We sell packing lines to yarn mills, and customers keep asking us for the machine at the end of the line. I'd like a floor-standing palletizing robot arm on its own stand, with a gripper that lifts six bobbins at once and lowers them into cartons. Plan on 1,000 a year.

The bobbins weigh up to 15 kg each and come in two rows of three. They stand 270 mm apart in the row. The rows are 295 mm apart at pick-up and 215 mm in the carton. Hold them only by their tubes, bore 66 to 68 mm, because anything that squeezes the yarn spoils it. They have to hang upright the whole way, and the robot must notice a missing one. Some customers will fit their own tools, so the tool face must be ISO 9409-1-160-6-M10 and carry 185 kg, gripper included. The middle of the gripper has to get 2.8 m out from the robot's centre, with the lower ends of its heads anywhere from 0.2 to 1.5 m above the floor. Cartons may stand anywhere around it, so no dead sector. Half a turn with full load at that distance should take no more than 2.5 s.

The stand gets 1.1 m square of floor, and the whole thing must stay under 2,000 kg. Mills run three shifts and the air is full of lint, so keep it out of the joints and let people grease them without taking anything apart. If the power drops, the arm stays where it is and keeps hold of the bobbins. It runs from our separate control cabinet, which has 200 V three-phase servo amplifiers, and from 6 bar shop air.

The designer's answer:

**What the reach asks for**

1. **Height.** The head tips hang 761 mm below the wrist pivot: 159 to the tool face and 602 of gripper. The hardest point is 2.8 m out with the tips at 1.5 m. A 700 mm pedestal puts the shoulder 1,360 mm above the floor. The wrist pivot must then be 2,800 − 390 − 253 = 2,157 mm ahead of the shoulder and 901 mm above it, 2,338 mm away. Without the pedestal it would be 2,686 mm.
2. **Arm lengths.** Arms of 1,220 and 1,300 mm, opened to 165°, span 2,498 mm. That covers the point above and gives 3,140 mm of reach at shoulder height.

**Keeping motors off the elbow**

3. **Layout.** A motor at the elbow is the simple choice. One large motor and reducer weigh 127 kg, and 127 × 9.81 × 1.22 adds 1,520 N m to J2. I estimate J2's gravity load at full reach as 5,500 N m against 5,800 rated, so that layout fails. Both drives therefore sit on the shoulder line. J2 swings the lower arm. J3 swings a 570 mm crank, whose link moves the forearm's tail.
4. **Crank angle.** The arms work between 21° and 165°. Setting crank and tail at 177° to the forearm leaves the link 18° from dead centre at both ends, with a lever of 570 × sin 18° = 176 mm.
5. **Bowed link.** At that lever a straight link would run into the lower arm's hub, which has a radius of 215 mm. The link bows out, so its inner edge passes at 176 + 52 = 228 mm. The bow costs bending: J3's peak gives 14,500 / 0.176 = 82 kN at a 115 mm offset. On the I-section that is about 105 MPa, under half the 250 MPa yield of a common ductile iron, EN-GJS-400-15; fatigue at the cast skin is to be worked out before release.

**Keeping the bobbins upright**

6. **Levelling.** A fifth motor at the wrist could level the tool, but it would have to hold 185 × 9.81 × 0.253 = 459 N m all day, and it could drift. Two rods and a bell crank tie the wrist to the turret instead. The rear arms stand at 152°, so the rear rod also stays 18° from dead centre at both ends of J2's travel. Its shortest lever is 170 mm, and the payload, centred on the tool's axis, puts 2.7 kN in it.

**Materials along the arm**

7. Base, turret, lower arm, crank and link are ductile iron, for stiffness. Forearm, wrist, bell crank and rods are A356 aluminium, because each kilogram beyond the elbow costs J2 12 N m. The arms are hollow, with walls of 12 and 13 mm.

**What each axis needs and gets**

8. **J1.** Half a turn in 2.5 s at 140°/s needs 2.0 rad/s². The peak of 12,000 N m gives that up to 6,000 kg m², of which the payload takes 185 × 2.8² = 1,450. A 24/108 gear pair sets the 5.5 kW motor beside a hollow 35:1 reducer. The reducer's main bearings carry the overturning moment. Its weaker bolted joint, twelve M16 to the base, slips at 12 × 120 kN × 0.15 × 0.15 m = 32 kN m.
9. **J2 and J3.** The same motor drives 171:1: 40 × 171 × 0.85 = 5,800 N m. J3 needs an estimated 3,150.
10. **J4.** All 185 kg at the farthest head's radius, 334 mm, would be 21 kg m². The rated 470 N m turns that at 22 rad/s².
11. **End stop of J1.** A fixed stop has width and would leave a dead sector. A stopper that swings 35° either way lets J1 turn the full ±180°.

**Gripping by the tube**

12. Fingers inside the tube would load it at a few points. Each head instead squeezes a 63 mm rubber ring lengthwise until it fills the bore. At constant volume, filling 68 mm shortens the ring from 32 to 27 mm, which uses 5 of the cylinder's 6 mm stroke. A position sensor reads where the ring stops; a full stroke means no bobbin.
13. One row slides 80 mm on two profile rails, from 215 to 295 mm row spacing.

**Cables, hoses and lint**

14. Power cores run in one trunk; signals, air and J4's cable run in another, away from the heat. Both rise through J1's 72 mm bore to a mast, so they twist over a long straight length. A rotary union with slip ring feeds the tool through J4, so nothing twists there.
15. Elbow, wrist and the six rod and link eyes run on sealed taper roller bearings. Eleven nipples feed the pivots and four feed the drives, all from outside. Plugs at the drives' outlets would have to be unscrewed for each greasing, and a forgotten one would let the gun push the seals out. Relief valves sit there instead: they open at 0.2 bar, and plain lip seals stand about 0.5 on a slow shaft.

**Making 1,000 a year**

- Large bodies: sand castings. The volume pays for patterns and cores, and hollow shapes come out in one piece. The main milled faces carry 3 mm of stock.
- Pedestal: plate and square tube, welded; the four seats are milled afterwards in one plane.
- Trunnions and head sleeves: forged, then turned.
- J1's gears and J4's pinion: hobbed and case-hardened, with ground bores. We have no gear grinder, so the flanks stay as hobbed.
- Gripper frame: 6061 plate, bar and channel, with heavy washers under the screws that carry full preload.
- Covers and brackets: laser-cut sheet.
- Bought: motors with brakes and absolute encoders, reducers, bearings, seals, cylinders, rails, valves, rotary union.

**Putting it together**

1. Anchor the pedestal and bolt the base down.
2. Bolt the J1 reducer under the turret, lower both, and bolt the reducer from below through the base's hatch.
3. Fit the crank and its reducer from inside the left cheek, then hang the lower arm between the cheeks and push its reducer in from the right.
4. Fit the three large motors, then forearm, link, bell crank with the front rod, and rear rod.
5. Build the wrist on a bench, pin it on, and pin the front rod to it.
6. Mount the gripper, thread the harnesses from the turret, close clips and covers, grease, and master the axes.

For service, with the arm propped, each motor comes off outward with its pinion or input gear.

**Check against the brief**

- 185 kg at the flange: not shown yet. J2 has 5% in hand at full reach, by estimate. This is the tightest margin. Before release, work out J2's load from weighed castings; above 5,800 N m, forearm and wrist must get lighter or J2's drive larger. Top speed is not reached while lifting that load fully stretched.
- Six 15 kg bobbins: 90 kg plus a gripper estimated at 75 kg is 165 kg. That leaves 20 kg, or 3.3 kg a head, for the springs that power loss calls for: met only if they and their larger parts stay under it; weigh the first gripper.
- 2.8 m out, tips from 0.2 to 1.5 m: met; at that distance they reach 1.67 m, limited by the forearm's 10° of lift. At 1.5 m the forearm stands 1.5° above level, so the new end stops may take up to 8° of that lift.
- No dead sector: met, ±180°.
- Half a turn in 2.5 s: to be tested with full load.
- Upright bobbins: met by the linkage's geometry; sag under load to be tested.
- Tube bores and both row spacings: met in size; grip on 68 mm tubes to be tested. Only the tube is gripped, from inside; ask the buyer whether its end stands clear of the yarn under the 92 mm collar.
- Missing bobbin: sensed; thresholds to be tested.
- Tool face: met, six M10 on a 160 mm circle, with a 100 mm pilot and a 10 mm dowel hole.
- Floor: met, 940 mm square; above it, the connector panel overhangs at the back.
- Mass: met, 1,745 kg by estimate.
- Lint and greasing: nipples are outside and the drives' relief valves let the old grease out, so nothing is taken apart: met for these. The sliding row's two rail carriages have no nipples or wipers in the model yet, and need both. Seal life, also under the grease gun, to be tested.
- Three shifts: the life of reducers, bearings and castings is still to be worked out for the mills' duty cycle.
- Power loss: the brakes hold 50 × 171 = 8,550 N m at J2 and J3, against estimated loads of 5,500 and 3,150, so the arm stays: met. Keeping hold of the bobbins: missed. The valves stay set, but how long the grip lasts without air is to be tested. Trapped air leaks away in a long outage and a bobbin could fall on someone, so before the robot is released, springs must squeeze the rings, with air only to free them, and pass a test with full load. Their force and the cylinders that free them are to be worked out, and the heads will grow heavier.
- Cabinet and 6 bar air: motors and cylinders are chosen for 200 V and 6 bar. Open until the buyer confirms that the amplifiers give 36 A, and 90 A for seconds (J4: 11 and 28 A), and that the cabinet has 90 V DC for the brakes.
- 1,000 a year: the processes suit it; not costed.

Two weak spots remain. The rubber buffers absorb a run-on at teaching speed only; from full speed the controller and brakes must stop the arm. Before release, energy-absorbing stops that catch the loaded arm from full speed without either must replace them, perhaps at the cost of some travel, and pass a test with full load; their stroke and seats are to be worked out, and J1's stopper is to be reckoned for the same case. The wrist housing under J4's motor and the middle of the rear rod may hold shrinkage, so the first castings are to be sectioned there. The changes due before release aren't in the model yet: it still has heads squeezed by air without the springs, rail carriages without nipples or wipers, and rubber buffers as end stops.

design.py (build123d, millimetres) builds the pieces and their assembly, and ends with product, the parts list, where each made piece names the folder of its shop programs. Part 1 of 5:

FILE: design.py
"""Four-axis palletizing robot, 185 kg, on a welded pedestal, with a six-head bobbin gripper."""

import math
from functools import cache
from typing import NamedTuple

from build123d import *


# ---------------------------------------------------------------- axes and links
# The links are drawn as they stand: x along the link, z across it, y sideways from the plane of J1 and J4.
PEDESTAL_H = 700
BASE_H = 180
TURRET_Z = 294  # turret's underside above the base's foot
SHOULDER = (390, 366)  # J2 and J3 in the turret
ARM_L = 1220
FOREARM_L = 1300
CRANK_L, CRANK_ANGLE = 570, 177  # crank and forearm tail, from the forearm's line
REAR_L, REAR_ANGLE = 550, 152  # turret lug and the bell crank's rear arm
FRONT_L, FRONT_ANGLE = 570, 29  # bell crank's front arm and wrist horn
WRIST_X, FLANGE_DROP = 253, 159
ARM_Y = 45  # middle of both arms
LEAN, LIFT = 34, 7
LEAN_RANGE, LIFT_RANGE = (-44, 100), (-126, 10)

DRAFT = 1.5
STOCK = 3  # on cast faces that are machined
LEAD_IN = 0.7
PLAY, WIDE_PLAY = 0.04, 0.2  # off a spigot's diameter, and off one that centres no gear or bearing
PRESS = 0.012  # of a bearing's cone on its ground journal, k5, and of a dowel
DOWEL_D, DOWEL_L = 10, 20
# Where a spigot or a dowel centres a piece, a diamond pin clocks it: its lands stand across the line to that centre
DIAMOND_D, DIAMOND_LAND, DIAMOND_WAIST = 9.9, 2, 7
PITCH = {3: 0.5, 4: 0.7, 5: 0.8, 6: 1, 8: 1.25, 10: 1.5, 12: 1.75, 16: 2, 20: 2.5}
CLEAR = {3: 3.4, 4: 4.5, 5: 5.5, 6: 6.6, 8: 9, 10: 11, 12: 13.5, 16: 17.5, 20: 22}
COUNTERBORE = {5: 10, 6: 11, 8: 15, 10: 18, 12: 20, 16: 26}
FIXTURE_D = 6.5  # holes that hold a piece on the machine's table
UP, DOWN, LEFT, RIGHT, AHEAD, BACK = (0, 0, 1), (0, 0, -1), (0, 1, 0), (0, -1, 0), (1, 0, 0), (-1, 0, 0)
LOW = (Align.CENTER, Align.CENTER, Align.MIN)


def polar(radius, angle, centre=(0, 0)):
    return centre[0] + radius * math.cos(math.radians(angle)), centre[1] + radius * math.sin(math.radians(angle))


def circle_of(radius, count, start=0.0, centre=(0, 0)):
    return [polar(radius, start + 360 * k / count, centre) for k in range(count)]


def grid_of(dx, dy, centre=(0, 0)):
    return [(centre[0] + i * dx / 2, centre[1] + j * dy / 2) for i in (-1, 1) for j in (-1, 1)]


def side(point, y):
    """A point of the side view, at y."""
    return point[0], y, point[1]


ORIGIN = (0, 0)
TAIL = polar(CRANK_L, CRANK_ANGLE)
REAR_EYE = polar(REAR_L, REAR_ANGLE)
FRONT_EYE = polar(FRONT_L, FRONT_ANGLE)
TURRET_LUG = polar(REAR_L, REAR_ANGLE, SHOULDER)


# ---------------------------------------------------------------- machined features
class Cut(NamedTuple):
    """at: the middle of the mouth; way: out of the metal."""

    kind: str  # face, bore, seat (a bore that fits), pass (of an end mill's side, along y), hole, ream, tap
    at: tuple
    way: tuple
    d: float
    depth: float  # of a face: how much may stand above it
    inner: float = 0  # spigot that a face leaves standing
    drilled: float = 0
    pitch: float = 0
    travel: float = 0

    def place(self, sunk=0.0):
        return Plane(self.at, z_dir=self.way).offset(-sunk).location


def face(at, way, d, height=STOCK + 0.5, inner=0):
    return Cut("face", at, way, d, height, inner)


def bore(at, way, d, depth):
    return Cut("bore", at, way, d, depth)


def seat(at, way, d, depth):
    return Cut("seat", at, way, d, depth)


def hole(at, way, d, depth):
    return Cut("hole", at, way, d, depth)


def reamed(at, way, d, depth):
    return Cut("ream", at, way, d, depth)


def tap(at, way, d, depth, drilled=0, pitch=0):
    pitch = pitch or PITCH[d]
    return Cut("tap", at, way, d, depth, 0, drilled or depth + math.ceil(3 * pitch), pitch)


def dowel_hole(at, way):
    return reamed(at, way, DOWEL_D, DOWEL_L / 2 + 1)


def zero_hole(at, way):
    """One on each side of an axis: a mastering gauge's two pins enter both only at the axis's zero"""
    return reamed(at, way, 6, 10)


def grease_way(centre, y, angle, radius, bore_d):
    """From a boss's rim into its bore, for an M6 nipple."""
    return tap(side(polar(radius, angle, centre), y), side(polar(1, angle), 0), 6, 8, radius - bore_d / 2 + 2)


def revolved(points):
    """A half section of (radius, z), turned about z."""
    with BuildPart() as body:
        with BuildSketch(Plane.XZ):
            Polygon(*points, align=None)
        revolve(axis=Axis.Z)
    return body.part


def cutter(cut):
    r, deep = cut.d / 2, -cut.depth
    if cut.kind == "pass":
        with BuildPart() as swept:
            with BuildSketch(Plane(cut.at, x_dir=LEFT, z_dir=cut.way)):
                SlotCenterToCenter(cut.travel, cut.d)
            extrude(amount=deep)
        return swept.part
    if cut.kind == "face":
        points = [(cut.inner / 2, 0), (r, 0), (r, cut.depth), (cut.inner / 2, cut.depth)]
    elif cut.kind == "bore":
        points = [(0, deep), (r, deep), (r, 1), (0, 1)]
    elif cut.kind == "seat":
        points = [(0, deep), (r, deep), (r, -LEAD_IN), (r + LEAD_IN, 0), (0, 0)]
    elif cut.kind == "tap":
        core = (cut.d - cut.pitch) / 2
        points = [(0, -cut.drilled - 0.6 * core), (core, -cut.drilled), (core, deep), (r, deep), (r, 1), (0, 1)]
    else:
        points = [(0, deep - 0.6 * r), (r, deep), (r, 1), (0, 1)]
    return cut.place() * revolved(points)


def machined(blank, cuts):
    """The blank with its faces milled, its bores cut, and its holes drilled and tapped."""
    with BuildPart() as piece:
        add(blank)
        for kinds in (("face",), ("seat",), ("bore", "pass"), ("hole", "ream", "tap")):
            if tools := [cutter(cut) for cut in cuts if cut.kind in kinds]:
                add(tools, mode=Mode.SUBTRACT)
    return piece.part


def contour(steps, inside=False, edge=LEAD_IN):
    """(radius, z) along turned steps of (diameter, from, to), with a lead-in on each outside corner."""
    way, points = -1 if inside else 1, []
    for k, (d, z0, z1) in enumerate(steps):
        r = d / 2
        rise, fall = (way * (d - steps[n][0]) / 2 if 0 <= n < len(steps) else d for n in (k - 1, k + 1))
        points += [(r - way * edge, z0), (r, z0 + edge)] if rise > edge else [(r, z0 + 3 * edge * (rise > 0))]
        points += [(r, z1 - edge), (r - way * edge, z1)] if fall > edge else [(r, z1 - 3 * edge * (fall > 0))]
    return points


def turned(outside, inside=()):
    axis = [(0, outside[0][1]), (0, outside[-1][2])]
    return revolved(contour(outside) + (contour(inside, True) if inside else axis)[::-1])


# ---------------------------------------------------------------- cast shapes
def outline(*corners):
    """A sketch through corners of (x, y, radius), drawn anticlockwise."""
    if sum(a[0] * b[1] - b[0] * a[1] for a, b in zip(corners, corners[1:] + corners[:1])) < 0:
        corners = corners[::-1]
    with BuildSketch() as sketch:
        with BuildLine():
            FilletPolyline(*[c[:2] for c in corners], radius=[c[2] for c in corners], close=True)
        make_face()
    return sketch.sketch


def disc(centre, radius):
    with BuildSketch() as sketch:
        with Locations(centre):
            Circle(radius)
    return sketch.sketch


def pad(centre, length, width, radius, angle=0):
    with BuildSketch() as sketch:
        with Locations(centre):
            RectangleRounded(length, width, radius, rotation=angle)
    return sketch.sketch


def drafted(sketch, height, edge, draft):
    with BuildPart() as body:
        extrude(sketch, amount=height, taper=draft)
        if edge:
            fillet(body.faces().sort_by(Axis.Z)[-1].edges(), edge)
    return body.part


def block(sketch, z0, z1, parting=None, edge=5, draft=DRAFT):
    """A sketch of the plan from z0 to z1, drafted both ways from the parting, with rounded edges."""
    parting = z0 if parting is None else min(max(parting, z0), z1)
    with BuildPart() as body:
        with Locations((0, 0, parting)):
            if z1 > parting:
                add(drafted(sketch, z1 - parting, edge, draft))
            if z0 < parting:
                add(drafted(sketch, parting - z0, edge, draft).mirror(Plane.XY))
    return body.part


def slab(sketch, y0, y1, parting=None, edge=5, draft=DRAFT):
    """The same for a sketch of the side view, from y0 to y1."""
    parting = (y0 + y1) / 2 if parting is None else parting
    return Plane.XZ.location * block(sketch, -y1, -y0, -parting, edge, draft)


def section(row, parting):
    x, z0, z1, y0, y1, radius = row
    right, left = (abs(y - parting) * math.tan(math.radians(DRAFT + 0.3)) for y in (y0, y1))
    corners = [(y0, z0 + right), (parting, z0), (y1, z0 + left), (y1, z1 - left), (parting, z1), (y0, z1 - right)]
    with BuildSketch(Plane.YZ.offset(x)) as sketch:
        Polygon(*corners, align=None)
        fillet([v for v in sketch.vertices() if abs(v.X - parting) > 1], radius)
    return sketch.sketch.face().outer_wire()


def faired(rows):
    """Four rows for each span, on curves that pass through the given rows and never overshoot them."""
    rates = [[(v - u) / (b[0] - a[0]) for u, v in zip(a, b)] for a, b in zip(rows, rows[1:])]
    means = [[2 * p * q / (p + q) if p * q > 0 else 0 for p, q in zip(a, b)] for a, b in zip(rates, rates[1:])]
    slopes = [rates[0], *means, rates[-1]]

    def row(k, t):
        h = rows[k + 1][0] - rows[k][0]
        weights = (1 + 2 * t) * (1 - t) ** 2, t * t * (3 - 2 * t), t * (1 - t) ** 2 * h, t * t * (t - 1) * h
        return [sum(w * v for w, v in zip(weights, column)) for column in zip(rows[k], rows[k + 1], slopes[k], slopes[k + 1])]

    return [[row(k, i / 3) for i in range(4)] for k in range(len(rows) - 1)]


def beam(rows, parting=None, ruled=False):
    """A loft along x through rows of (x, z0, z1, y0, y1, corner radius)."""
    spans = [rows] if ruled else faired(rows)
    lofts = [Solid.make_loft([section(r, (r[3] + r[4]) / 2 if parting is None else parting) for r in span], ruled) for span in spans]
    faces = [body.faces().sort_by(Axis.X) for body in lofts]
    return Solid(Shell([faces[0][0], *[f for sides in faces for f in sides[1:-1]], faces[-1][-1]]))


def within(rows, wall):
    return [(x, z0 + wall, z1 - wall, y0 + wall, y1 - wall, max(r - wall, 8)) for x, z0, z1, y0, y1, r in rows]


def window(centre, length, width, radius, z0, z1):
    """An opening along z; its ends lean in from the middle, so that its core print draws sideways."""
    x, y = centre
    lean = width / 2 * math.tan(math.radians(2 * DRAFT))
    half = [(length / 2 - lean, -width / 2), (length / 2, 0), (length / 2 - lean, width / 2)]
    with BuildPart() as opening:
        with BuildSketch(Plane.XY.offset(z0)) as sketch:
            Polygon(*[(x + s * u, y + s * v) for s in (1, -1) for u, v in half], align=None)
            fillet([v for v in sketch.vertices() if abs(v.Y - y) > 1], radius)
        extrude(amount=z1 - z0)
    return opening.part


def cored(skin, rooms):
    with BuildPart() as casting:
        add(skin)
        add(rooms, mode=Mode.SUBTRACT)
    return casting.part


# ---------------------------------------------------------------- standard sizes of the joints
class Bearing(NamedTuple):
    name: str
    bore: float
    od: float
    width: float
    cone: float
    cup: float
    land: float  # shoulder that the lip seal runs on
    seal: float
    grip: float  # of the housing on the cup; the cup's back lies on a shoulder, and the other bearing holds it there
    grams: int


class Motor(NamedTuple):
    square: float
    flange: float
    length: float
    spigot: float
    bolt_circle: float
    bolt: int
    shaft: float
    shaft_end: float
    key: tuple
    draw_bolt: int
    socket: int  # thread of the power plug


PIVOT_BEARING = Bearing("32008", 40, 68, 19, 19, 14.5, 50, 8, 0.04, 270)
WRIST_BEARING = Bearing("30210", 50, 90, 21.75, 20, 17, 65, 10, 0.05, 540)
ELBOW_BEARING = Bearing("30214", 70, 125, 26.25, 24, 21, 90, 10, 0.06, 1250)
BEARING_SUNK = 12  # a cone's back, under the face of its housing
GAP = 3  # between the machined faces of a pivot
SHIM = 1  # DIN 988 rings behind a cone, picked for 0.05 of preload from the gauged widths of fork and bearing pair
SHIELD = 0.3  # sheet ring that shuts a bearing's open side
CORD, GLAND_W, GLAND_H = 3, 4, 2.3  # the O-rings of the grease chambers, squeezed 23%
MAIN_MOTOR = Motor(174, 18, 248, 114.3, 200, 12, 32, 79, (10, 8, 50), 12, 40)
WRIST_MOTOR = Motor(130, 12, 135, 110, 145, 8, 24, 50, (8, 7, 25), 10, 23)
SPIGOT_H, SHAFT_SHOULDER = 5, 12
SPIGOT_SEAT = SPIGOT_H + GLAND_H  # an O-ring lies under the spigot

J1_MODULE, J1_PINION_Z, J1_GEAR_Z, J1_RATIO = 2.5, 24, 108, 35
J4_MODULE, J4_PINION_Z, J4_GEAR_Z, J4_RATIO = 2, 36, 84, 30
SHOULDER_RATIO = 171
J1_MOTOR_ANGLE, J4_MOTOR_ANGLE = 243, 260
J1_MOTOR = polar(J1_MODULE * (J1_PINION_Z + J1_GEAR_Z) / 2, J1_MOTOR_ANGLE)
J4_AXIS = (WRIST_X, 0)
J4_MOTOR = polar(J4_MODULE * (J4_PINION_Z + J4_GEAR_Z) / 2, J4_MOTOR_ANGLE, J4_AXIS)

J1_CASE_D, J1_CARRIER_D, J1_PILOT_D, J1_PILOT_H, J1_TUBE_D = 450, 360, 380, 6, 80
J1_CARRIER_BOLTS = circle_of(150, 12, 15)
J1_CASE_BOLTS = circle_of(207, 24, J1_MOTOR_ANGLE + 7.5)  # from below, through the case; their ends show in the turret's plate
J1_CARRIER_DOWEL, J1_CASE_DOWEL, CARRIER_DOWEL = (150, 0), polar(210, J1_MOTOR_ANGLE + 180), (105, 0)
CASE_FLANGE_D, CASE_FLANGE_T, CASE_D, CASE_L, CARRIER_D, CARRIER_OUT = 395, 35, 320, 55, 304, 75  # J2 and J3
CASE_BOLT_R, CASE_BOLTS, CARRIER_BOLTS = 180, 16, circle_of(135, 20)
J4_CASE_D, J4_CASE_H, J4_CARRIER_D, J4_PILOT_D, J4_TUBE_D = 224, 73, 160, 178, 60
J4_CASE_BOLTS = circle_of(100, 8, J4_MOTOR_ANGLE + 22.5)
J4_CARRIER_BOLTS, J4_CARRIER_DOWEL = circle_of(62, 6, 30), (-58, 0)

EYE_W, EYE_CORE_D, EYE_SEAT = 70, 60, BEARING_SUNK + PIVOT_BEARING.width  # the six eyes of link and rods
LINK_Y, FRONT_ROD_Y, REAR_ROD_Y = 38, 165, 330  # right face of each one's eyes
FORK_Y = (3, 143)  # over the ears of crank and tail
PIN_ENTRY, PIN_SCREW_SEAT, PIN_GRIP, PIN_TIP_D = 40, 50, 0.03, 30
PIN_WASHER_D, PIN_WASHER_T = 40, 6  # spreads the screw's 80 kN on the aluminium, at 90 MPa
LINK_PIN_BOLT_R = 37
CLIP_LINER, CLIP_REACH = 3, 10  # a P-clip: from the bundle to its face, and to its screw
TRUNK_D, SIGNAL_TRUNK_D, MOTOR_LINES_D, CODER_LINE_D, BRANCH_D = 25, 20, 15, 5, 17
# J1's stopper hangs under the turret's nose. The anvil on the base swings it against a cheek of its block, 2 degrees past either end of the range
STOPPER_X, STOPPER_Z, STOPPER_L, STOPPER_W, STOPPER_T, STOPPER_SWING = 262, 20, 95, 36, 24, 35
STOPPER_PLATE, STOPPER_SHOULDER, STOPPER_BOSS_D = 25, 25, 24  # faced from plate, it floats 1 mm between a milled boss and the screw's head
STOPPER_BLOCK_X, STOPPER_BLOCK_W, STOPPER_BLOCK_H = (236, 304), 220, 45
STOPPER_BOLTS = grid_of(34, 182, (sum(STOPPER_BLOCK_X) / 2, 0))
ANVIL_X, ANVIL_TOP, ANVIL_W = -286, TURRET_Z - STOPPER_BLOCK_H - 3, 30


def motor_seat(motor, centre, z):
    at = (*centre, z)
    screws = [tap((*p, z), UP, motor.bolt, 15, 18) for p in circle_of(motor.bolt_circle / 2, 4, 45, centre)]
    return [seat(at, UP, motor.spigot, SPIGOT_SEAT), *screws]


def housing(centre, y0, y1, bearing, boss_d, sunk=(BEARING_SUNK, BEARING_SUNK)):
    """Both faces of a boss, with a bearing's seat in each."""
    return [cut for y, way, deep in zip((y0, y1), (RIGHT, LEFT), sunk)
            for cut in (face(side(centre, y), way, boss_d + 2), seat(side(centre, y), way, bearing.od - bearing.grip, deep + bearing.width))]


def pin_boss(centre, y_rod, y_far, boss_d):
    """Where a rod's pin is pressed in, and drawn against the floor by a screw from the far side."""
    near, far = (LEFT, RIGHT) if y_rod > y_far else (RIGHT, LEFT)
    width = abs(y_rod - y_far)
    return [face(side(centre, y_rod), near, boss_d + 2), seat(side(centre, y_rod), near, PIVOT_BEARING.bore - PIN_GRIP, PIN_ENTRY),
            bore(side(centre, y_far), far, PIN_WASHER_D + 2, width - PIN_SCREW_SEAT), hole(side(centre, y_rod), near, CLEAR[16], PIN_SCREW_SEAT + 2)]


def pin_boss_cores(centre, y_rod, y_far):
    way = math.copysign(1, y_rod - y_far)
    return [(centre, PIVOT_BEARING.bore - 2 * STOCK, *sorted((y_rod + way * STOCK, y_rod - way * (PIN_ENTRY - STOCK)))),
            (centre, PIN_WASHER_D + 2 - 2 * STOCK, *sorted((y_far, y_rod - way * (PIN_SCREW_SEAT + STOCK))))]


def through(centre, d, y0, y1):
    """A cored hole along y."""
    return slab(disc(centre, d / 2), y0, y1, y0, edge=0, draft=0)


def bored(holes):
    """Cored holes of (centre, diameter, from y, to y)."""
    return [through(centre, d, y0 - 1, y1 + 1) for centre, d, y0, y1 in holes]


class Clip(NamedTuple):
    """A P-clip: the spot on the face under the bundle, the way that the bundle runs, and the face's normal."""

    on: tuple
    along: tuple
    way: tuple
    d: float = BRANCH_D

    def place(self):
        return Plane(self.on, x_dir=Vector(self.along).cross(Vector(self.way)), z_dir=self.way).location

    def screw(self):
        return self.place() * Pos(self.d / 2 + CLIP_REACH, 0, 0)

    def middle(self):
        return self.place() * Pos(0, 0, self.d / 2 + CLIP_LINER)

    def tapped(self):
        return tap(tuple(self.screw().position), self.way, 6, 12)


FORK_R = 58
FORK_CUTS = [
    face(side(TAIL, FORK_Y[1]), LEFT, 104),
    seat(side(TAIL, FORK_Y[1]), LEFT, PIVOT_BEARING.land + 1, FORK_Y[1] - LINK_Y + GAP),
    seat(side(TAIL, FORK_Y[0]), RIGHT, PIN_TIP_D, LINK_Y - FORK_Y[0] + 1),
    *[tap(side(p, FORK_Y[1]), LEFT, 8, 17) for p in circle_of(LINK_PIN_BOLT_R, 6, 0, TAIL)],
]


def fork_ears():
    with BuildPart() as ears:
        add(slab(disc(TAIL, FORK_R + 2), FORK_Y[0], FORK_Y[1] - 1, ARM_Y, edge=4))
        add(slab(disc(TAIL, 50), FORK_Y[1] - 10, FORK_Y[1] + STOCK, ARM_Y, edge=0))
    return ears.part


def fork_slot(*far_end):
    with BuildPart() as slot:
        add(slab(outline((-680, 190, 10), (-680, -110, 10), (-479, -110, 10), *far_end), LINK_Y - 6, LINK_Y + EYE_W + 4, ARM_Y, edge=4))
        add(through(TAIL, 47, LINK_Y - 10, LINK_Y), mode=Mode.SUBTRACT)  # pad for the spacer
    return slot.part


# ---------------------------------------------------------------- pedestal and base
FOOT_PLATE, TOP_PLATE, LEG, RAIL = (940, 25), (760, 30), (120, 8), (100, 6)  # square, thickness
LEG_PITCH, PEDESTAL_HOLE_D = 610, 480
SPOT_FACE = 2
TOP_PLATE_Z = PEDESTAL_H + SPOT_FACE - TOP_PLATE[1]
LEG_L = TOP_PLATE_Z - FOOT_PLATE[1]
RAIL_L, RAIL_Z = LEG_PITCH - LEG[0], TOP_PLATE_Z - RAIL[0] / 2
ANCHORS, ANCHOR_D = grid_of(850, 850) + grid_of(850, 300), 24  # M20 anchors
BASE_W, BASE_BACK, BASE_FOOT, BASE_DECK = 610, -500, 36, 140
BASE_FEET, BASE_FOOT_D, BASE_RELIEF = grid_of(490, 490), 116, 7  # the raw underside clears the pedestal
BASE_BOLTS = grid_of(548, 440) + grid_of(440, 548)
BOX_FLOOR, BULKHEAD_X, TRUNK_Z = 19, -252, 72  # the base has a cast floor, and a wall before the connector box
TRUNK_GLAND, TRUNK_GLAND_SCREWS, GLAND_BORES = (108, 54, 20), grid_of(90, 36), [(16, TRUNK_D), (-17, SIGNAL_TRUNK_D)]
HATCH_D, BASE_COVER_D, BASE_COVER_T, BASE_COVER_SCREWS = 420, 466, 2, circle_of(222, 6, 30)  # it lies within the feet's height
# Four DIN 580 M20 eyebolts lift the robot, with its arm folded back; two alone bear 1720 kg at 45 degrees. The pedestal takes them in its own M20 threads
EYEBOLTS = grid_of(528, 528)
FORK_BRACKET_SCREWS = [(x, y, 128) for x, y in grid_of(210, 605.6)]  # M16, for the brackets that take a truck's forks
PANEL_Z, PANEL_SIZE, PANEL_T = 118, (354, 200), 4
PANEL_SCREWS = grid_of(332, 178) + [(0, 89), (0, -89)]
PANEL_MOUTH, GASKET_W, GASKET_T, GASKET_REBATE = (306, 150), 8, 6, 4
FOOT_PLATE_CUTS = [hole((*p, FOOT_PLATE[1]), UP, ANCHOR_D, FOOT_PLATE[1] + 2) for p in ANCHORS]
TOP_PLATE_CUTS = [
    *[face((*p, TOP_PLATE[1] - SPOT_FACE), UP, BASE_FOOT_D + 10, SPOT_FACE + 1) for p in BASE_FEET],
    *[tap((*p, TOP_PLATE[1] - SPOT_FACE), UP, 20, TOP_PLATE[1] + 5) for p in BASE_BOLTS],
    *[hole((*p, TOP_PLATE[1]), UP, FIXTURE_D, TOP_PLATE[1] + 2) for p in grid_of(730, 400)],
]
VENT_D = 6


def square_plate(size):
    with BuildSketch() as plate:
        RectangleRounded(size, size, 20)
        Circle(PEDESTAL_HOLE_D / 2, mode=Mode.SUBTRACT)
    return plate.sketch


def sheet(sketch, thickness):
    with BuildPart() as plate:
        extrude(sketch, amount=thickness, dir=UP)
    return plate.part


def make_pedestal_foot():
    return machined(sheet(square_plate(FOOT_PLATE[0]), FOOT_PLATE[1]), FOOT_PLATE_CUTS)


def make_pedestal_top():
    return machined(sheet(square_plate(TOP_PLATE[0]), TOP_PLATE[1]), TOP_PLATE_CUTS)


def vent(size, wall, length):
    return [hole((size / 2, 0, length / 2), AHEAD, VENT_D, wall + 2)]


def box_tube(size, wall, length):
    with BuildPart() as tube:
        with BuildSketch():
            RectangleRounded(size, size, 2 * wall)
            RectangleRounded(size - 2 * wall, size - 2 * wall, wall, mode=Mode.SUBTRACT)
        extrude(amount=length)
    return machined(tube.part, vent(size, wall, length))


def make_pedestal_leg():
    return box_tube(*LEG, LEG_L)


def make_pedestal_rail():
    return box_tube(*RAIL, RAIL_L)


def octagon(half, corner, radius):
    quarter = [(half, -corner), (half, corner), (corner, half), (-corner, half)]
    return outline(*[(s * x, s * y, radius) for s in (1, -1) for x, y in quarter])


def anvil():
    """Its flanks lie as the stopper does when it is swung."""
    height = ANVIL_TOP - BASE_H + 10
    with BuildPart() as wedge:
        for z, front, width in ((ANVIL_TOP - height, -252, ANVIL_W + 2 * height * math.tan(math.radians(STOPPER_SWING))), (ANVIL_TOP, -254, ANVIL_W)):
            with BuildSketch(Plane.XY.offset(z)):
                add(pad((ANVIL_X, 0), 2 * (front - ANVIL_X), width, 4))
        loft()
        fillet(wedge.faces().sort_by(Axis.Z)[-1].edges(), 2)
    return wedge.part


@cache
def base_skin():
    with BuildPart() as base:
        add(block(pad(ORIGIN, BASE_W, BASE_W, 50), BASE_RELIEF, BASE_FOOT, edge=4))
        add(block(octagon(BASE_W / 2 + 1, 136, 35), BASE_RELIEF, BASE_H - 14, edge=14))
        add(block(disc(ORIGIN, J1_CASE_D / 2 - 10), BASE_H - 20, BASE_H + STOCK, edge=0))
        add(block(pad((BASE_BACK + 96, 0), 208, 370, 14), BASE_RELIEF, 232, edge=10))  # connector box
        add(block(pad((-290, 0), 100, 362, 14), BASE_RELIEF, BASE_H, edge=6))  # its step
        add(anvil())
        for foot in BASE_FEET:
            add(block(disc(foot, BASE_FOOT_D / 2), -STOCK, BASE_RELIEF, BASE_RELIEF, edge=0))
    return base.part


def base_rooms():
    with BuildPart() as middle:
        add(block(octagon(286, 128, 25), BOX_FLOOR, BASE_DECK, BOX_FLOOR + 14, edge=10))
        add(block(disc(ORIGIN, HATCH_D / 2), -30, BOX_FLOOR + 5, BASE_RELIEF, edge=0))
        add(revolved([(0, BASE_DECK - 2), (76, BASE_DECK - 2), (47, BASE_H - 16), (45.5, BASE_H + 40), (0, BASE_H + 40)]))  # funnel of the trunks
        for x, y, z in FORK_BRACKET_SCREWS:
            add(block(pad((x, y), 36, 72, 10), z - 18, 160, 160, edge=6), mode=Mode.SUBTRACT)
        add(block(pad((BULKHEAD_X - 24, 0), 84, 228, 20), BASE_RELIEF, 160, edge=0), mode=Mode.SUBTRACT)
        for angle in (45, 135, 225, 315):  # ribs
            add(block(pad(polar(250, angle), 140, 18, 6, angle), 50, 160, 160, edge=4), mode=Mode.SUBTRACT)
    with BuildPart() as box:
        add(block(pad((-400, 0), 170, 334, 12), BOX_FLOOR, 214, edge=8))
        add(block(pad((-330, 0), 60, 322, 12), BOX_FLOOR, BASE_H - 18, edge=8))
        add(block(pad((BULKHEAD_X - 40, 0), 80, 196, 12), BOX_FLOOR, BASE_H - 26, edge=8, draft=0))
        with BuildSketch(Plane.YZ.offset(BULKHEAD_X)):
            add(pad((0, TRUNK_Z), 72, 40, 18))
        extrude(amount=30, both=True)
        with Locations((BASE_BACK - 20, 0, PANEL_Z)):
            Box(40, 400, 260)
        for rim, depth in ((0, 30), (2 * GASKET_W, GASKET_REBATE)):
            with BuildSketch(Plane.YZ.offset(BASE_BACK)):
                add(pad((0, PANEL_Z), PANEL_MOUTH[0] + rim, PANEL_MOUTH[1] + rim, 10 + rim / 2))
            extrude(amount=depth)
    notches = [block(pad(polar(BASE_W / 2 + 12, angle), 42, 52, 5, angle), -20, 82, BASE_RELIEF, edge=2) for angle in (0, 90, 270)]
    return [middle.part, box.part, *notches]


BASE_CUTS = [
    *[face((*p, 0), DOWN, BASE_FOOT_D + 2, STOCK) for p in BASE_FEET],
    face((0, 0, BASE_H), UP, J1_CASE_D - 16),
    seat((0, 0, BASE_H), UP, J1_CARRIER_D, J1_PILOT_H),
    *[hole((*p, BASE_H), UP, CLEAR[16], BASE_H - BASE_DECK + 2) for p in J1_CARRIER_BOLTS],
    *[bore((*p, BASE_DECK), DOWN, 30, SPOT_FACE) for p in J1_CARRIER_BOLTS],
    dowel_hole((*J1_CARRIER_DOWEL, BASE_H - J1_PILOT_H), UP),
    *[bore((*p, BASE_FOOT), UP, 36, SPOT_FACE) for p in BASE_BOLTS],
    *[hole((*p, BASE_FOOT), UP, CLEAR[20], BASE_FOOT + 5) for p in BASE_BOLTS],
    *[bore((*p, BASE_FOOT), UP, 44, SPOT_FACE) for p in EYEBOLTS],
    *[tap((*p, BASE_FOOT - SPOT_FACE), UP, 20, BASE_FOOT + 4) for p in EYEBOLTS],
    *[tap(p, LEFT if p[1] > 0 else RIGHT, 16, 22, 26) for p in FORK_BRACKET_SCREWS],
    *[tap((*p, BASE_RELIEF), DOWN, 5, BOX_FLOOR - BASE_RELIEF + 2) for p in BASE_COVER_SCREWS],
    *[hole((*p, BASE_FOOT), UP, FIXTURE_D, BASE_FOOT + 5) for p in grid_of(584, 390)],
    *[tap((BASE_BACK, y, PANEL_Z + z), BACK, 6, 10) for y, z in PANEL_SCREWS],
    *[tap((BULKHEAD_X, y, TRUNK_Z + z), BACK, 6, 12) for y, z in TRUNK_GLAND_SCREWS],
    zero_hole((0, -303, 120), RIGHT),
]


def make_base():
    return machined(cored(base_skin(), base_rooms()), BASE_CUTS)


def base_cover_flat():
    with BuildSketch() as cover:
        Circle(BASE_COVER_D / 2)
        with Locations(*BASE_COVER_SCREWS):
            Circle(CLEAR[5] / 2, mode=Mode.SUBTRACT)
    return cover.sketch


def make_base_cover():
    return sheet(base_cover_flat(), BASE_COVER_T)


# ---------------------------------------------------------------- turret
TURRET_PLATE_R, TURRET_PLATE_T, GEAR_CASE_H, J1_SEAL_Z, J1_MOTOR_Z = 248, 36, 78, 84, 159
RIGHT_CHEEK_R, RIGHT_CHEEK_Y, RIGHT_BORE, RIGHT_BOLT_R = 245, (-230, -134), 404, 223
LEFT_CHEEK_R, LEFT_CHEEK_Y, LEFT_BORE, LEFT_BOLT_R = 205, (239, 305), 320, 174
DISC_BOLTS = 12
FRAME_Y, LEG_Y, LUG_Y, LUG_R = (248, 298), (-222, -140), (REAR_ROD_Y - GAP, 245), 56
RIGHT_LEG = [(0, 8, 4), (255, 8, 200), (492, 105, 100), (562, 212, 10), (420, 300, 20), (180, 330, 20), (150, 200, 60), (85, 178, 30), (45, 70, 60), (0, 56, 8)]
RIGHT_LEG_POCKET = [(85, 60, 12), (250, 60, 20), (300, 95, 10), (185, 185, 15), (112, 150, 12)]
RIGHT_LEG_HOLLOW = [(52, 36, 5), (250, 36, 100), (415, 120, 5), (300, 135, 10), (216, 200, 30), (184, 254, 5), (164, 168, 10), (116, 142, 12)]
BELLY = [(150, 6, 3), (258, 6, 150), (462, 90, 10), (446, 130, 6), (400, 96, 30), (250, 34, 100), (150, 34, 3)]
HAUNCH = [(-143, 44), (-130, 25), (-114, 10), (-94, 2), (-72, -2)]  # the belly flares into the right cheek: y, and how far it has grown
LEFT_FRAME = [(-135, 7, 4), (256, 7, 200), (482, 101, 70), (520, 230, 10), (420, 564, 20), (25, 564, 40),
              (-60, 660, 10), (-148, 622, 10), (-128, 430, 300), (-120, 150, 300)]
LEFT_WINDOW = [(-8, 185, 25), (160, 185, 25), (160, 330, 25), (-8, 330, 25)]
LEFT_POCKETS = [[(5, 350, 15), (170, 350, 15), (165, 425, 25), (15, 425, 25)], [(-85, 50, 20), (130, 50, 20), (130, 160, 20), (-85, 160, 20)]]
FRONT_LEDGE, REAR_LEDGE = ((432, 97), 56, 64, 6, 22), ((120, 372), 62, 70, 8, 75)  # the buffers' seats: centre, length, width, radius, angle
REAR_LEDGE_Y, HOSE_BRACKET_SCREWS = (-215, -72), circle_of(15, 2, REAR_LEDGE[4], (112, 372))
CRANK_LEDGE = ((140, 161), 44, 64, 6, 90)  # ends J3's lift before the front rod meets the wrist
# Under the crank's hub: its buffer ends J3's drop before the forearm meets the wrist's horn
BELLY_SEAT, CRANK_STOP_Y = (349, 136), (125, 189)
BELLY_POST = [(BELLY_SEAT[0], 60, 3), (BELLY_SEAT[0], 161, 3), (315, 161, 10), (300, 40, 3)]
LEDGE_GUSSET = [(254, 24, 5), (254, 150, 5), (196, 150, 5), (186, 52, 40), (140, 24, 5)]  # y, z
TURRET_BUFFERS = [tap(side(polar(length / 2, angle, centre), y), side(polar(1, angle), 0), 10, 24)
                  for (centre, length, _, _, angle), y in ((FRONT_LEDGE, -48), (FRONT_LEDGE, 12), (REAR_LEDGE, -102), (CRANK_LEDGE, sum(CRANK_STOP_Y) / 2))]
TURRET_BUFFERS += [tap(side(BELLY_SEAT, sum(CRANK_STOP_Y) / 2), AHEAD, 10, 24)]
TURRET_GREASE = tap((J1_MOTOR[0], J1_MOTOR[1] - 70.5, 75), RIGHT, 10, 11, 40, 1)  # the outlet, above the gears
THREAD_RELIEFS = [hole((*p, 0), DOWN, CLEAR[16], 6) for p in J1_CASE_BOLTS]
STOPPER_THREAD = tap((STOPPER_X, 0, STOPPER_Z), AHEAD, 12, 21)
STOPPER_FACE = Cut("pass", (STOPPER_X + 10, 0, 0), DOWN, 20, STOPPER_Z + STOPPER_BOSS_D / 2 + 2, travel=48)
TURRET_CLIP = Clip((-72, FRAME_Y[1], 380), UP, LEFT)
CLIP_PAD = ((-122, -24), 24, 76, 6)  # on the gear case, for J1's lines
MOTOR_CLIPS, CODER_CLIPS = ([Clip((CLIP_PAD[0][0], y, J1_SEAL_Z), BACK, UP, d), Clip((170, LEG_Y[0], z), AHEAD, RIGHT, d),
                             Clip((205, FRAME_Y[1], z), AHEAD, LEFT, d)] for y, z, d in ((-16, 150, MOTOR_LINES_D), (-50, 106, CODER_LINE_D)))
BRACKET_SCREWS = [(86, 26), (124, 26)]
GUARD_POSTS, GUARD_POST_H = [(-104, 340), (-104, 140), (15, 172)], 45  # of the cover over the cables on the left frame
# The casting lies on two feet and the lug while its right cheek is bored; spot faces are left where it stood upside down
TURRET_FEET = [(-108, 32), (300, 90)]
TURRET_SPOTS = [(x, sum(ys) / 2, z + radius - 2.5) for (x, z), ys, radius in (
    (SHOULDER, RIGHT_CHEEK_Y, RIGHT_CHEEK_R), (SHOULDER, LEFT_CHEEK_Y, LEFT_CHEEK_R), (TURRET_LUG, LUG_Y, LUG_R))]


def haunch():
    with BuildPart() as flare:
        for y, grown in HAUNCH:
            with BuildSketch(Plane.XZ.offset(-y)):
                add(outline((250, 14, 3), (461 + 0.7 * grown, 94 + 0.4 * grown, 10 + grown / 3), (445 + 0.6 * grown, 129 + grown, 8 + grown / 3),
                            (390 - 0.8 * grown, 91 + 0.5 * grown, 30), (250, 32 + 0.4 * grown, 3)))
        loft()
    return flare.part


@cache
def turret_skin():
    with BuildPart() as turret:
        add(block(disc(ORIGIN, TURRET_PLATE_R), -STOCK, TURRET_PLATE_T))
        add(block(outline((-200, 100, 10), (225, 100, 10), (225, 292, 10), (-132, 292, 20)), 5, TURRET_PLATE_T - 1))
        add(block(disc(ORIGIN, 166), 20, GEAR_CASE_H, edge=14))  # over the centre gear
        add(block(disc(ORIGIN, 64), 60, J1_SEAL_Z, edge=3))
        add(block(pad(*CLIP_PAD), 66, J1_SEAL_Z, edge=2))
        add(block(disc(J1_MOTOR, 72), 20, J1_MOTOR_Z - 20, edge=0))
        add(block(pad(J1_MOTOR, 182, 182, 18), J1_MOTOR_Z - 30, J1_MOTOR_Z + STOCK, J1_MOTOR_Z + STOCK))
        add(slab(outline(*BELLY), LEG_Y[0] + 8, FRAME_Y[1] - 8, draft=0, edge=2))
        add(slab(pad(*FRONT_LEDGE), -84, 48, draft=0))
        add(slab(outline((322, 38, 2), (400, 38, 6), (430, 85, 6), (322, 48, 4)), -22, 22, edge=1))  # nose rib
        add(block(pad((sum(STOPPER_BLOCK_X) / 2, 0), 74, STOPPER_BLOCK_W + 8, 10), -STOCK, 33, 33, edge=0))  # seat of the stopper's block
        add(block(pad((STOPPER_X + 16, 0), 76, 124, 14), 31, 60, edge=8))  # over the stopper's head
        add(slab(outline(*RIGHT_LEG), *LEG_Y, edge=2.5))
        add(slab(disc(SHOULDER, RIGHT_CHEEK_R), RIGHT_CHEEK_Y[0] - STOCK, RIGHT_CHEEK_Y[1]))
        add(haunch())
        add(slab(pad(*REAR_LEDGE), *REAR_LEDGE_Y, draft=0))
        add(slab(outline(*LEFT_FRAME), *FRAME_Y, edge=3))
        add(slab(disc(SHOULDER, LEFT_CHEEK_R), LEFT_CHEEK_Y[0], LEFT_CHEEK_Y[1] + STOCK))
        add(slab(disc(TURRET_LUG, LUG_R), LUG_Y[1], LUG_Y[0] + STOCK))
        add(slab(pad((30, 500), 300, 22, 8), 218, FRAME_Y[0] + 5, FRAME_Y[0] + 5, edge=4))  # ribs of the frame
        add(slab(pad((-112, 260), 22, 480, 8), 222, FRAME_Y[0] + 6, FRAME_Y[0] + 6, edge=4))
        add(slab(pad(*CRANK_LEDGE), 126, FRAME_Y[0] + 7, draft=0))
        add(Plane.YZ.offset(CRANK_LEDGE[0][0]).location * block(outline(*LEDGE_GUSSET), -14, 14, 0, edge=3, draft=0))
        add(slab(outline(*BELLY_POST), *CRANK_STOP_Y, edge=2, draft=0))
        for foot in TURRET_FEET:
            add(slab(disc(foot, 16), FRAME_Y[1] - 5, LUG_Y[0] + STOCK, FRAME_Y[0], edge=0))
    return turret.part


def leg_rooms():
    return [slab(outline(*RIGHT_LEG_POCKET), LEG_Y[0] + 24, LEG_Y[1] + 3, LEG_Y[1] + 3), slab(outline(*RIGHT_LEG_HOLLOW), LEG_Y[0] + 26, LEG_Y[1] - 28, edge=3)]


def stopper_pocket():
    with BuildPart() as pocket:
        add(block(pad((STOPPER_X + 30.5, 0), 67, 88, 8), -20, STOPPER_Z + 23, edge=6, draft=0))
        with Locations(STOPPER_THREAD.place(2 * STOCK)):
            Cylinder(STOPPER_BOSS_D / 2, 3 * STOCK, align=LOW, mode=Mode.SUBTRACT)
    return pocket.part


def turret_rooms():
    return [
        block(disc(ORIGIN, 146), -20, GEAR_CASE_H - 16, edge=4),
        block(disc(polar(-2.5, J1_MOTOR_ANGLE, J1_MOTOR), 38), 14, J1_MOTOR_Z + 20, edge=0, draft=0),
        stopper_pocket(),
        block(pad(polar(150, J1_MOTOR_ANGLE), 72, 56, 24, J1_MOTOR_ANGLE), -18, 20, edge=0, draft=0),  # for the pinion's bolt, within the O-ring
        block(disc(ORIGIN, J1_TUBE_D / 2 + 4), 40, J1_SEAL_Z + 20, edge=0, draft=0),
        through(SHOULDER, RIGHT_BORE - 2 * STOCK, RIGHT_CHEEK_Y[0] - 10, RIGHT_CHEEK_Y[0] + 30),
        through(SHOULDER, RIGHT_BORE + 4, RIGHT_CHEEK_Y[0] + 16, RIGHT_CHEEK_Y[1] + 10),
        through(SHOULDER, LEFT_BORE - 2 * STOCK, LEFT_CHEEK_Y[0] - 10, LEFT_CHEEK_Y[1] + 10),
        *bored(pin_boss_cores(TURRET_LUG, *LUG_Y)),
        slab(outline(*LEFT_WINDOW), FRAME_Y[0] - 10, FRAME_Y[1] + 10, edge=0, draft=0),
        *leg_rooms(),
        *[slab(outline(*pocket), FRAME_Y[0] + 22, FRAME_Y[1] + 3, FRAME_Y[1] + 3, edge=8) for pocket in LEFT_POCKETS],
    ]


TURRET_CUTS = [
    face((0, 0, 0), DOWN, 2 * TURRET_PLATE_R + 2),
    seat((0, 0, 0), DOWN, J1_PILOT_D, J1_PILOT_H + 1),
    *THREAD_RELIEFS,
    *[tap((*p, 0), DOWN, 16, TURRET_PLATE_T + 4) for p in J1_CASE_BOLTS],
    dowel_hole((*J1_CASE_DOWEL, 0), DOWN),
    *[face((sum(STOPPER_BLOCK_X) / 2, y, 0), DOWN, 110) for y in (-76, 0, 76)],
    *[tap((*p, 0), DOWN, 16, 26, 30) for p in STOPPER_BOLTS],
    STOPPER_FACE,
    STOPPER_THREAD,
    face((*J1_MOTOR, J1_MOTOR_Z), UP, 246),
    *motor_seat(MAIN_MOTOR, J1_MOTOR, J1_MOTOR_Z),
    seat((0, 0, GEAR_CASE_H - 16), DOWN, 100, 12),
    face(side(SHOULDER, RIGHT_CHEEK_Y[0]), RIGHT, 2 * RIGHT_CHEEK_R),
    seat(side(SHOULDER, RIGHT_CHEEK_Y[0]), RIGHT, RIGHT_BORE, 17),
    *[tap(side(p, RIGHT_CHEEK_Y[0]), RIGHT, 12, 26) for p in circle_of(RIGHT_BOLT_R, DISC_BOLTS, 15, SHOULDER)],
    face(side(SHOULDER, LEFT_CHEEK_Y[1]), LEFT, 2 * LEFT_CHEEK_R),
    seat(side(SHOULDER, LEFT_CHEEK_Y[1]), LEFT, LEFT_BORE, 8),
    *[tap(side(p, LEFT_CHEEK_Y[1]), LEFT, 12, 26) for p in circle_of(LEFT_BOLT_R, DISC_BOLTS, 15, SHOULDER)],
    *pin_boss(TURRET_LUG, *LUG_Y, 2 * LUG_R),
    *[face(side(foot, LUG_Y[0]), LEFT, 36) for foot in TURRET_FEET],
    *[face(spot, UP, 36) for spot in TURRET_SPOTS],
    *TURRET_BUFFERS,
    *[tap(side(p, REAR_LEDGE_Y[0]), RIGHT, 8, 14) for p in HOSE_BRACKET_SCREWS],
    TURRET_GREASE,
    dowel_hole(side(polar(RIGHT_BOLT_R, 0, SHOULDER), RIGHT_CHEEK_Y[0]), RIGHT),
    dowel_hole(side(polar(LEFT_BOLT_R, 180, SHOULDER), LEFT_CHEEK_Y[1]), LEFT),
    zero_hole((0, 0.5 - TURRET_PLATE_R, TURRET_PLATE_T / 2), RIGHT),
    *[zero_hole(side(polar(radius, 0, SHOULDER), sum(ys) / 2), AHEAD) for radius, ys in ((RIGHT_CHEEK_R, RIGHT_CHEEK_Y), (LEFT_CHEEK_R, LEFT_CHEEK_Y))],
    *[clip.tapped() for clip in (TURRET_CLIP, *MOTOR_CLIPS, *CODER_CLIPS)],
    *[tap(side(p, FRAME_Y[1]), LEFT, 6, 12) for p in GUARD_POSTS],
    *[tap((*p, GEAR_CASE_H), UP, 6, 9, 10.5) for p in BRACKET_SCREWS],
    hole((232, -128, BELLY[0][1]), DOWN, FIXTURE_D, 30),
    *[hole(side(p, FRAME_Y[1]), LEFT, FIXTURE_D, 54) for p in ((-60, 450), (100, 460), (-50, 290), (-50, 215), (20, 535), (30, 385), (160, 535))],
]


def make_turret():
    return machined(cored(turret_skin(), turret_rooms()), TURRET_CUTS)


# ---------------------------------------------------------------- J1 stopper
STOPPER_PIN_D = 16
STOPPER_CUTS = [hole((0, 0, STOPPER_T), UP, STOPPER_PIN_D + 0.25, STOPPER_T + 1)]
STOPPER_BLOCK_CUTS = [
    *[face((sum(STOPPER_BLOCK_X) / 2, y, 0), UP, 104) for y in (-74, 0, 74)],
    *[bore((*p, -STOPPER_BLOCK_H), DOWN, COUNTERBORE[16], 17) for p in STOPPER_BOLTS],
    *[hole((*p, -STOPPER_BLOCK_H), DOWN, CLEAR[16], STOPPER_BLOCK_H + 1) for p in STOPPER_BOLTS],
]


def stopper_flat():
    """It hangs toward -y from its pivot."""
    half = STOPPER_W / 2
    return outline((-half, half, half - 2), (-half, -STOPPER_L, 4), (half, -STOPPER_L, 4), (half, half, half - 2))


def make_stopper():
    return machined(sheet(stopper_flat(), STOPPER_T), STOPPER_CUTS)


def stopper_block_skin():
    x0, x1 = STOPPER_BLOCK_X
    return block(pad(((x0 + x1) / 2, 0), x1 - x0, STOPPER_BLOCK_W, 10), -STOPPER_BLOCK_H, STOCK, STOCK, edge=3)


def stopper_room():
    """The fan that the stopper sweeps."""
    apex = STOPPER_Z + STOPPER_W / 2 / math.sin(math.radians(STOPPER_SWING))
    half = [((apex - z) * math.tan(math.radians(STOPPER_SWING)), z) for z in (-STOPPER_BLOCK_H - 1, STOCK + 1)]
    with BuildPart() as fan:
        with BuildSketch(Plane.YZ.offset(STOPPER_BLOCK_X[0])):
            Polygon(*half, *[(-y, z) for y, z in half[::-1]], align=None)
        extrude(amount=100)
        add(block(pad((STOPPER_X + STOPPER_SHOULDER / 2, 0), STOPPER_SHOULDER + 7, 300, 5), -STOPPER_BLOCK_H - 2, STOCK + 2, edge=0), mode=Mode.INTERSECT)
    return fan.part


def make_stopper_block():
    return machined(cored(stopper_block_skin(), stopper_room()), STOPPER_BLOCK_CUTS)

# ---------------------------------------------------------------- shoulder discs
class ShoulderDisc(NamedTuple):
    """z = 0 lies on the cheek, and z points to the motor."""

    radius: float
    spigot: float
    bolt_r: float
    top: float
    carrier: float  # the face that the reducer's carrier is drawn against
    sunk: float  # heads of the carrier's bolts


J2_DISC = ShoulderDisc(RIGHT_CHEEK_R - 4, RIGHT_BORE, RIGHT_BOLT_R, 25, -25, 17)
J3_DISC = ShoulderDisc(LEFT_CHEEK_R - 6, LEFT_BORE, LEFT_BOLT_R, 30, 5, 16)  # the rear rod passes over its flush heads
DISC_RIM, DISC_SPIGOT_H, DISC_BOLT_SUNK, INPUT_SEAL_DEPTH = 22, 6, 10, 22
GREASE_PORTS = circle_of(105, 2, 90)


def disc_skin(size):
    lowest = min(size.carrier - 5, -DISC_SPIGOT_H) - STOCK
    with BuildPart() as plate:
        add(block(disc(ORIGIN, size.radius), -STOCK, DISC_RIM, 5, edge=2))
        add(block(disc(ORIGIN, size.bolt_r - 20), 10, size.top + STOCK, edge=0, draft=10))
        add(block(disc(ORIGIN, size.spigot / 2 + STOCK), -DISC_SPIGOT_H - STOCK, 0, 0, edge=0))
        add(block(disc(ORIGIN, CARRIER_D / 2 + 10), lowest, 0, 0, edge=0))
    return plate.part


def disc_rooms(size):
    return [block(disc(ORIGIN, CARRIER_D / 2 - STOCK), size.carrier - 30, size.carrier - STOCK, edge=0),
            block(disc(ORIGIN, 29), -50, 50, edge=0, draft=0)]


def disc_cuts(size):
    lowest = min(size.carrier - 5, -DISC_SPIGOT_H)
    rim_bolts, thickness = circle_of(size.bolt_r, DISC_BOLTS, 15), size.top - size.carrier
    return [
        face((0, 0, lowest), DOWN, CARRIER_D + 26),
        face((0, 0, 0), DOWN, 2 * size.radius + 2, DISC_SPIGOT_H + STOCK + 0.5, inner=size.spigot - WIDE_PLAY),
        seat((0, 0, lowest), DOWN, CARRIER_D, size.carrier - lowest),
        face((0, 0, size.top), UP, 2 * size.bolt_r - 38),
        *motor_seat(MAIN_MOTOR, ORIGIN, size.top),
        seat((0, 0, size.top - SPIGOT_SEAT), UP, 72, INPUT_SEAL_DEPTH - SPIGOT_SEAT),
        *[bore((*p, size.top), UP, COUNTERBORE[16], size.sunk) for p in CARRIER_BOLTS],
        *[hole((*p, size.top), UP, CLEAR[16], thickness + 1) for p in CARRIER_BOLTS],
        *[bore((*p, DISC_RIM), UP, COUNTERBORE[12], DISC_BOLT_SUNK) for p in rim_bolts],
        *[hole((*p, DISC_RIM), UP, CLEAR[12], DISC_RIM + 1) for p in rim_bolts],
        *[tap((*polar(size.bolt_r + 3, a + b), DISC_RIM), UP, 8, 12) for a in (0, 90, 180, 270) for b in (-22, -5, 5, 22)],
        *[tap((*p, size.top), UP, 10, 11, thickness + 1, 1) for p in GREASE_PORTS],
        dowel_hole((*CARRIER_DOWEL, size.carrier), DOWN),
        dowel_hole((size.bolt_r, 0, 0), DOWN),
    ]


def make_j2_disc():
    return machined(cored(disc_skin(J2_DISC), disc_rooms(J2_DISC)), disc_cuts(J2_DISC))


def make_j3_disc():
    return machined(cored(disc_skin(J3_DISC), disc_rooms(J3_DISC)), disc_cuts(J3_DISC))


# ---------------------------------------------------------------- lower arm
ARM_HUB_R, ARM_HUB_Y = 215, (-95, 112)
ARM_WALL = 12
ELBOW = (ARM_L, 0)
ELBOW_EARS_Y, ELBOW_HUB_Y, ELBOW_R, ELBOW_BOLT_R = (-137, 227), (-50, 140), 82, 62
ARM_ROWS = [
    (90, -184, 60, -84, 106, 24), (200, -180, 42, -84, 106, 26), (290, -177, 35, -82, 108, 30), (450, -174, 32, -72, 150, 34),
    (620, -173, 33, -70, 158, 34), (780, -171, 40, -70, 160, 34), (920, -163, 58, -74, 164, 34), (1050, -136, 70, -131, 221, 26),
    (1130, -112, 75, -133, 223, 18), (ARM_L, -77, 77, -133, 223, 10),
]
ARM_WINDOWS = [(300, 100, 84), (525, 110, 84), (745, 110, 84)]  # along the arm, length, width
ARM_PADS = [((942, -176), -90), ((884, 66), 75)]  # seats of the buffers that meet the forearm, and the way they face
ARM_BUFFERS = [tap(side(at, ARM_Y + dy), side(polar(1, angle), 0), 10, 34) for at, angle in ARM_PADS for dy in (-40, 40)]
FORK_RELIEF = [(980, 65, 3), (1040, 61, 3), (1040, 90, 3), (980, 90, 3)]  # in the fork's root, for the forearm's tail while the buffers give


def hub_cuts(y, way, radius):
    """Where a shoulder reducer's case is bolted on."""
    return [face((0, y, 0), way, 2 * radius), seat((0, y, 0), way, CASE_D, 21),
            *[tap(side(p, y), way, 16, 29) for p in circle_of(CASE_BOLT_R, CASE_BOLTS)]]


def ear_cuts(centre, ys, bearing, radius, bolt_r, depth):
    """Both ears of a fork, each with a trunnion's seat and bolts."""
    cuts = []
    for y, way in zip(ys, (RIGHT, LEFT)):
        cuts += [face(side(centre, y), way, 2 * radius + 6), seat(side(centre, y), way, bearing.land, depth)]
        cuts += [tap(side(p, y), way, 10, 25) for p in circle_of(bolt_r, 6, 0, centre)]
    return cuts


@cache
def lower_arm_skin():
    with BuildPart() as arm:
        add(slab(disc(ORIGIN, ARM_HUB_R), ARM_HUB_Y[0] + 3, ARM_HUB_Y[1], ARM_Y, edge=8))
        add(slab(disc(ORIGIN, 199), ARM_HUB_Y[0] - STOCK, ARM_HUB_Y[0] + 10, ARM_Y, edge=0))
        add(slab(disc(ELBOW, ELBOW_R + 4), ELBOW_EARS_Y[0] - STOCK, ELBOW_EARS_Y[1] + STOCK, ARM_Y, edge=0))
        add(slab(outline((100, -167, 10), (154, -253, 10), (226, -204, 14), (230, -150, 10)), -76, 100, ARM_Y))  # front stop
        add(slab(outline((168, 112, 10), (266, 169, 10), (318, 72, 20), (322, -4, 10), (215, -4, 10)), -90, 70, ARM_Y))  # rear stop
        add(slab(outline((194, 122, 8), (262, 162, 8), (308, 70, 20), (312, 4, 8), (258, 4, 8)), -124, -80, ARM_Y))
        for at, angle in ARM_PADS:
            add(slab(pad(polar(-14, angle, at), 36, 70, 8, angle), ARM_Y - 74, ARM_Y + 74, ARM_Y, edge=4))
        add(beam(ARM_ROWS, ARM_Y))
    return arm.part


def lower_arm_rooms():
    with BuildPart() as inside:
        add(beam(within([*ARM_ROWS[1:-1], (1172, -96, 76, -133, 223, 14)], ARM_WALL), ARM_Y))
        add(through(ELBOW, 2 * ELBOW_R - 4, ELBOW_EARS_Y[0], ELBOW_EARS_Y[1]), mode=Mode.SUBTRACT)  # the trunnions' bosses
        add(slab(pad((ARM_L, 0), 414, 500, 20), ELBOW_HUB_Y[0] - 20, ELBOW_HUB_Y[1] + 20, ARM_Y, edge=14), mode=Mode.SUBTRACT)
    return [
        inside.part,
        slab(pad((ARM_L - 30, -30), 324, 320, 30), ELBOW_HUB_Y[0] - 5, ELBOW_HUB_Y[1] + 5, ARM_Y, edge=16),  # the fork
        slab(outline(*FORK_RELIEF), *ELBOW_HUB_Y, ARM_Y, edge=0, draft=0),
        slab(disc(ORIGIN, ARM_HUB_R - 18), ARM_HUB_Y[0] + 42, ARM_HUB_Y[1] - 15, ARM_Y, edge=10),
        slab(outline((202, 104, 8), (256, 132, 8), (292, 66, 8), (290, 44, 8), (222, 44, 8)), -70, 76, 76),  # lightens the rear stop
        slab(outline((96, -147, 8), (158, -229, 8), (210, -194, 8), (216, -110, 8), (150, -110, 8)), -50, 86, ARM_Y),  # and the front one
        through(ORIGIN, CASE_D + 6, ARM_HUB_Y[0] + 20, ARM_HUB_Y[0] + 60),
        *[window((x, ARM_Y - 8), length, width, 38, -215, 20 if x < 400 else 80) for x, length, width in ARM_WINDOWS],
        *[Pos(side(at, ARM_Y)) * Rot(0, 90 - angle, 0) * window(ORIGIN, 62, 140, 24, 0, 30) for at, angle in ARM_PADS],
    ]


ARM_CORED = [(ORIGIN, CASE_D - 2 * STOCK, ARM_HUB_Y[0] - STOCK, 0), (ORIGIN, 200, 0, ARM_HUB_Y[1]),
             (ELBOW, ELBOW_BEARING.land - 2 * STOCK, ELBOW_EARS_Y[0] - STOCK, ELBOW_EARS_Y[1] + STOCK)]
ARM_CUTS = [
    *hub_cuts(ARM_HUB_Y[0], RIGHT, 200),
    *ear_cuts(ELBOW, ELBOW_EARS_Y, ELBOW_BEARING, ELBOW_R, ELBOW_BOLT_R, 84),
    *ARM_BUFFERS,
    zero_hole((0, -70, 3 - ARM_HUB_R), DOWN),
    *[hole(side(p, ARM_HUB_Y[1]), LEFT, FIXTURE_D, 18) for p in circle_of(125, 6, 90)],
    *[hole((880, y, -60), way, FIXTURE_D, 25) for y, way in ((165, LEFT), (-75, RIGHT))],
]


def make_lower_arm():
    return machined(cored(lower_arm_skin(), lower_arm_rooms() + bored(ARM_CORED)), ARM_CUTS)


# ---------------------------------------------------------------- crank and drive link
CRANK_HUB_R, CRANK_HUB_Y = 202, (116, 200)
CRANK_ROWS = [(-569, -26, 86, 5, 140, 8), (-470, -42, 66, 5, 142, 10), (-420, -54, 56, 30, 170, 12), (-350, -74, 52, 84, 197, 12),
              (-290, -94, 60, 112, 199, 12), (-215, -115, 82, 118, 198, 12), (-140, -135, 106, 119, 195, 12)]
CRANK_POCKETS = [[(-445, -26, 12), (-350, -46, 12), (-350, 24, 12), (-445, 34, 12)], [(-328, -52, 14), (-212, -84, 14), (-220, 44, 14), (-328, 22, 14)]]
CRANK_FLOORS = (120, 146)  # of the pockets
CRANK_LUG = [(*polar(radius, angle), 3) for radius, angle in ((190, 32), (240, 33), (240, 42), (190, 54))]  # meets the buffer on the belly
LINK_BOW = [(-14, 52, 5), (240, 178, 220), (ARM_L - 240, 178, 220), (ARM_L + 14, 52, 5),
            (ARM_L - 32, -42, 5), (ARM_L - 255, 52, 130), (255, 52, 130), (32, -42, 5)]
LINK_POCKET = [(66, 76, 10), (243, 163, 200), (ARM_L / 2 - 8, 163, 10), (ARM_L / 2 - 8, 67, 10), (252, 67, 145), (96, 1, 10)]
LINK_WEB, LINK_EYE_R = 18, 55


@cache
def crank_skin():
    with BuildPart() as crank:
        add(beam(CRANK_ROWS))
        add(slab(disc(ORIGIN, CRANK_HUB_R), CRANK_HUB_Y[0], CRANK_HUB_Y[1] + STOCK, CRANK_HUB_Y[1] + STOCK, edge=10))
        add(fork_ears())
        add(slab(outline(*CRANK_LUG), *CRANK_STOP_Y, edge=1.5))
    return crank.part


def crank_rooms():
    return [
        fork_slot((-479, 19, 30), (-432, 67, 12), (-432, 190, 10)),
        through(ORIGIN, CASE_D + 6, CRANK_HUB_Y[1] - CASE_L - 8, CRANK_HUB_Y[1] - 20),
        *[slab(outline(*pocket), -10, floor, -10, edge=6) for pocket, floor in zip(CRANK_POCKETS, CRANK_FLOORS)],
    ]


CRANK_CORED = [(ORIGIN, CASE_D - 2 * STOCK, 170, CRANK_HUB_Y[1] + STOCK), (ORIGIN, 200, CRANK_HUB_Y[0], 170)]
CRANK_CUTS = [*hub_cuts(CRANK_HUB_Y[1], LEFT, CRANK_HUB_R + 1), *FORK_CUTS, zero_hole((CRANK_HUB_R - 1.5, 146, 0), AHEAD),
              hole((-310, 199, -15), LEFT, FIXTURE_D, 56), *[hole(side(p, CRANK_HUB_Y[0]), RIGHT, FIXTURE_D, 24) for p in circle_of(125, 2, 90)]]


def make_crank():
    return machined(cored(crank_skin(), crank_rooms() + bored(CRANK_CORED)), CRANK_CUTS)


def eye_holes(length):
    return [((x, 0), EYE_CORE_D, -EYE_W / 2 - STOCK, EYE_W / 2 + STOCK) for x in (0, length)]


def eye_cuts(length, radius):
    return [cut for x in (0, length) for cut in housing((x, 0), -EYE_W / 2, EYE_W / 2, PIVOT_BEARING, 2 * radius)]


@cache
def drive_link_skin():
    with BuildPart() as link:
        add(slab(outline(*LINK_BOW), -32, 32, edge=3))
        add(slab(outline((490, 170, 1), (645, 206, 8), (700, 170, 2)), -26, 26, edge=0))  # cast pad
        for pocket in (LINK_POCKET, [(ARM_L - x, z, r) for x, z, r in LINK_POCKET]):
            add(slab(outline(*pocket), LINK_WEB / 2, 34, 34, edge=6, draft=3), mode=Mode.SUBTRACT)
            add(slab(outline(*pocket), -34, -LINK_WEB / 2, -34, edge=6, draft=3), mode=Mode.SUBTRACT)
        for x in (0, ARM_L):
            add(slab(disc((x, 0), LINK_EYE_R), -EYE_W / 2 - STOCK, EYE_W / 2 + STOCK, edge=4))
    return link.part
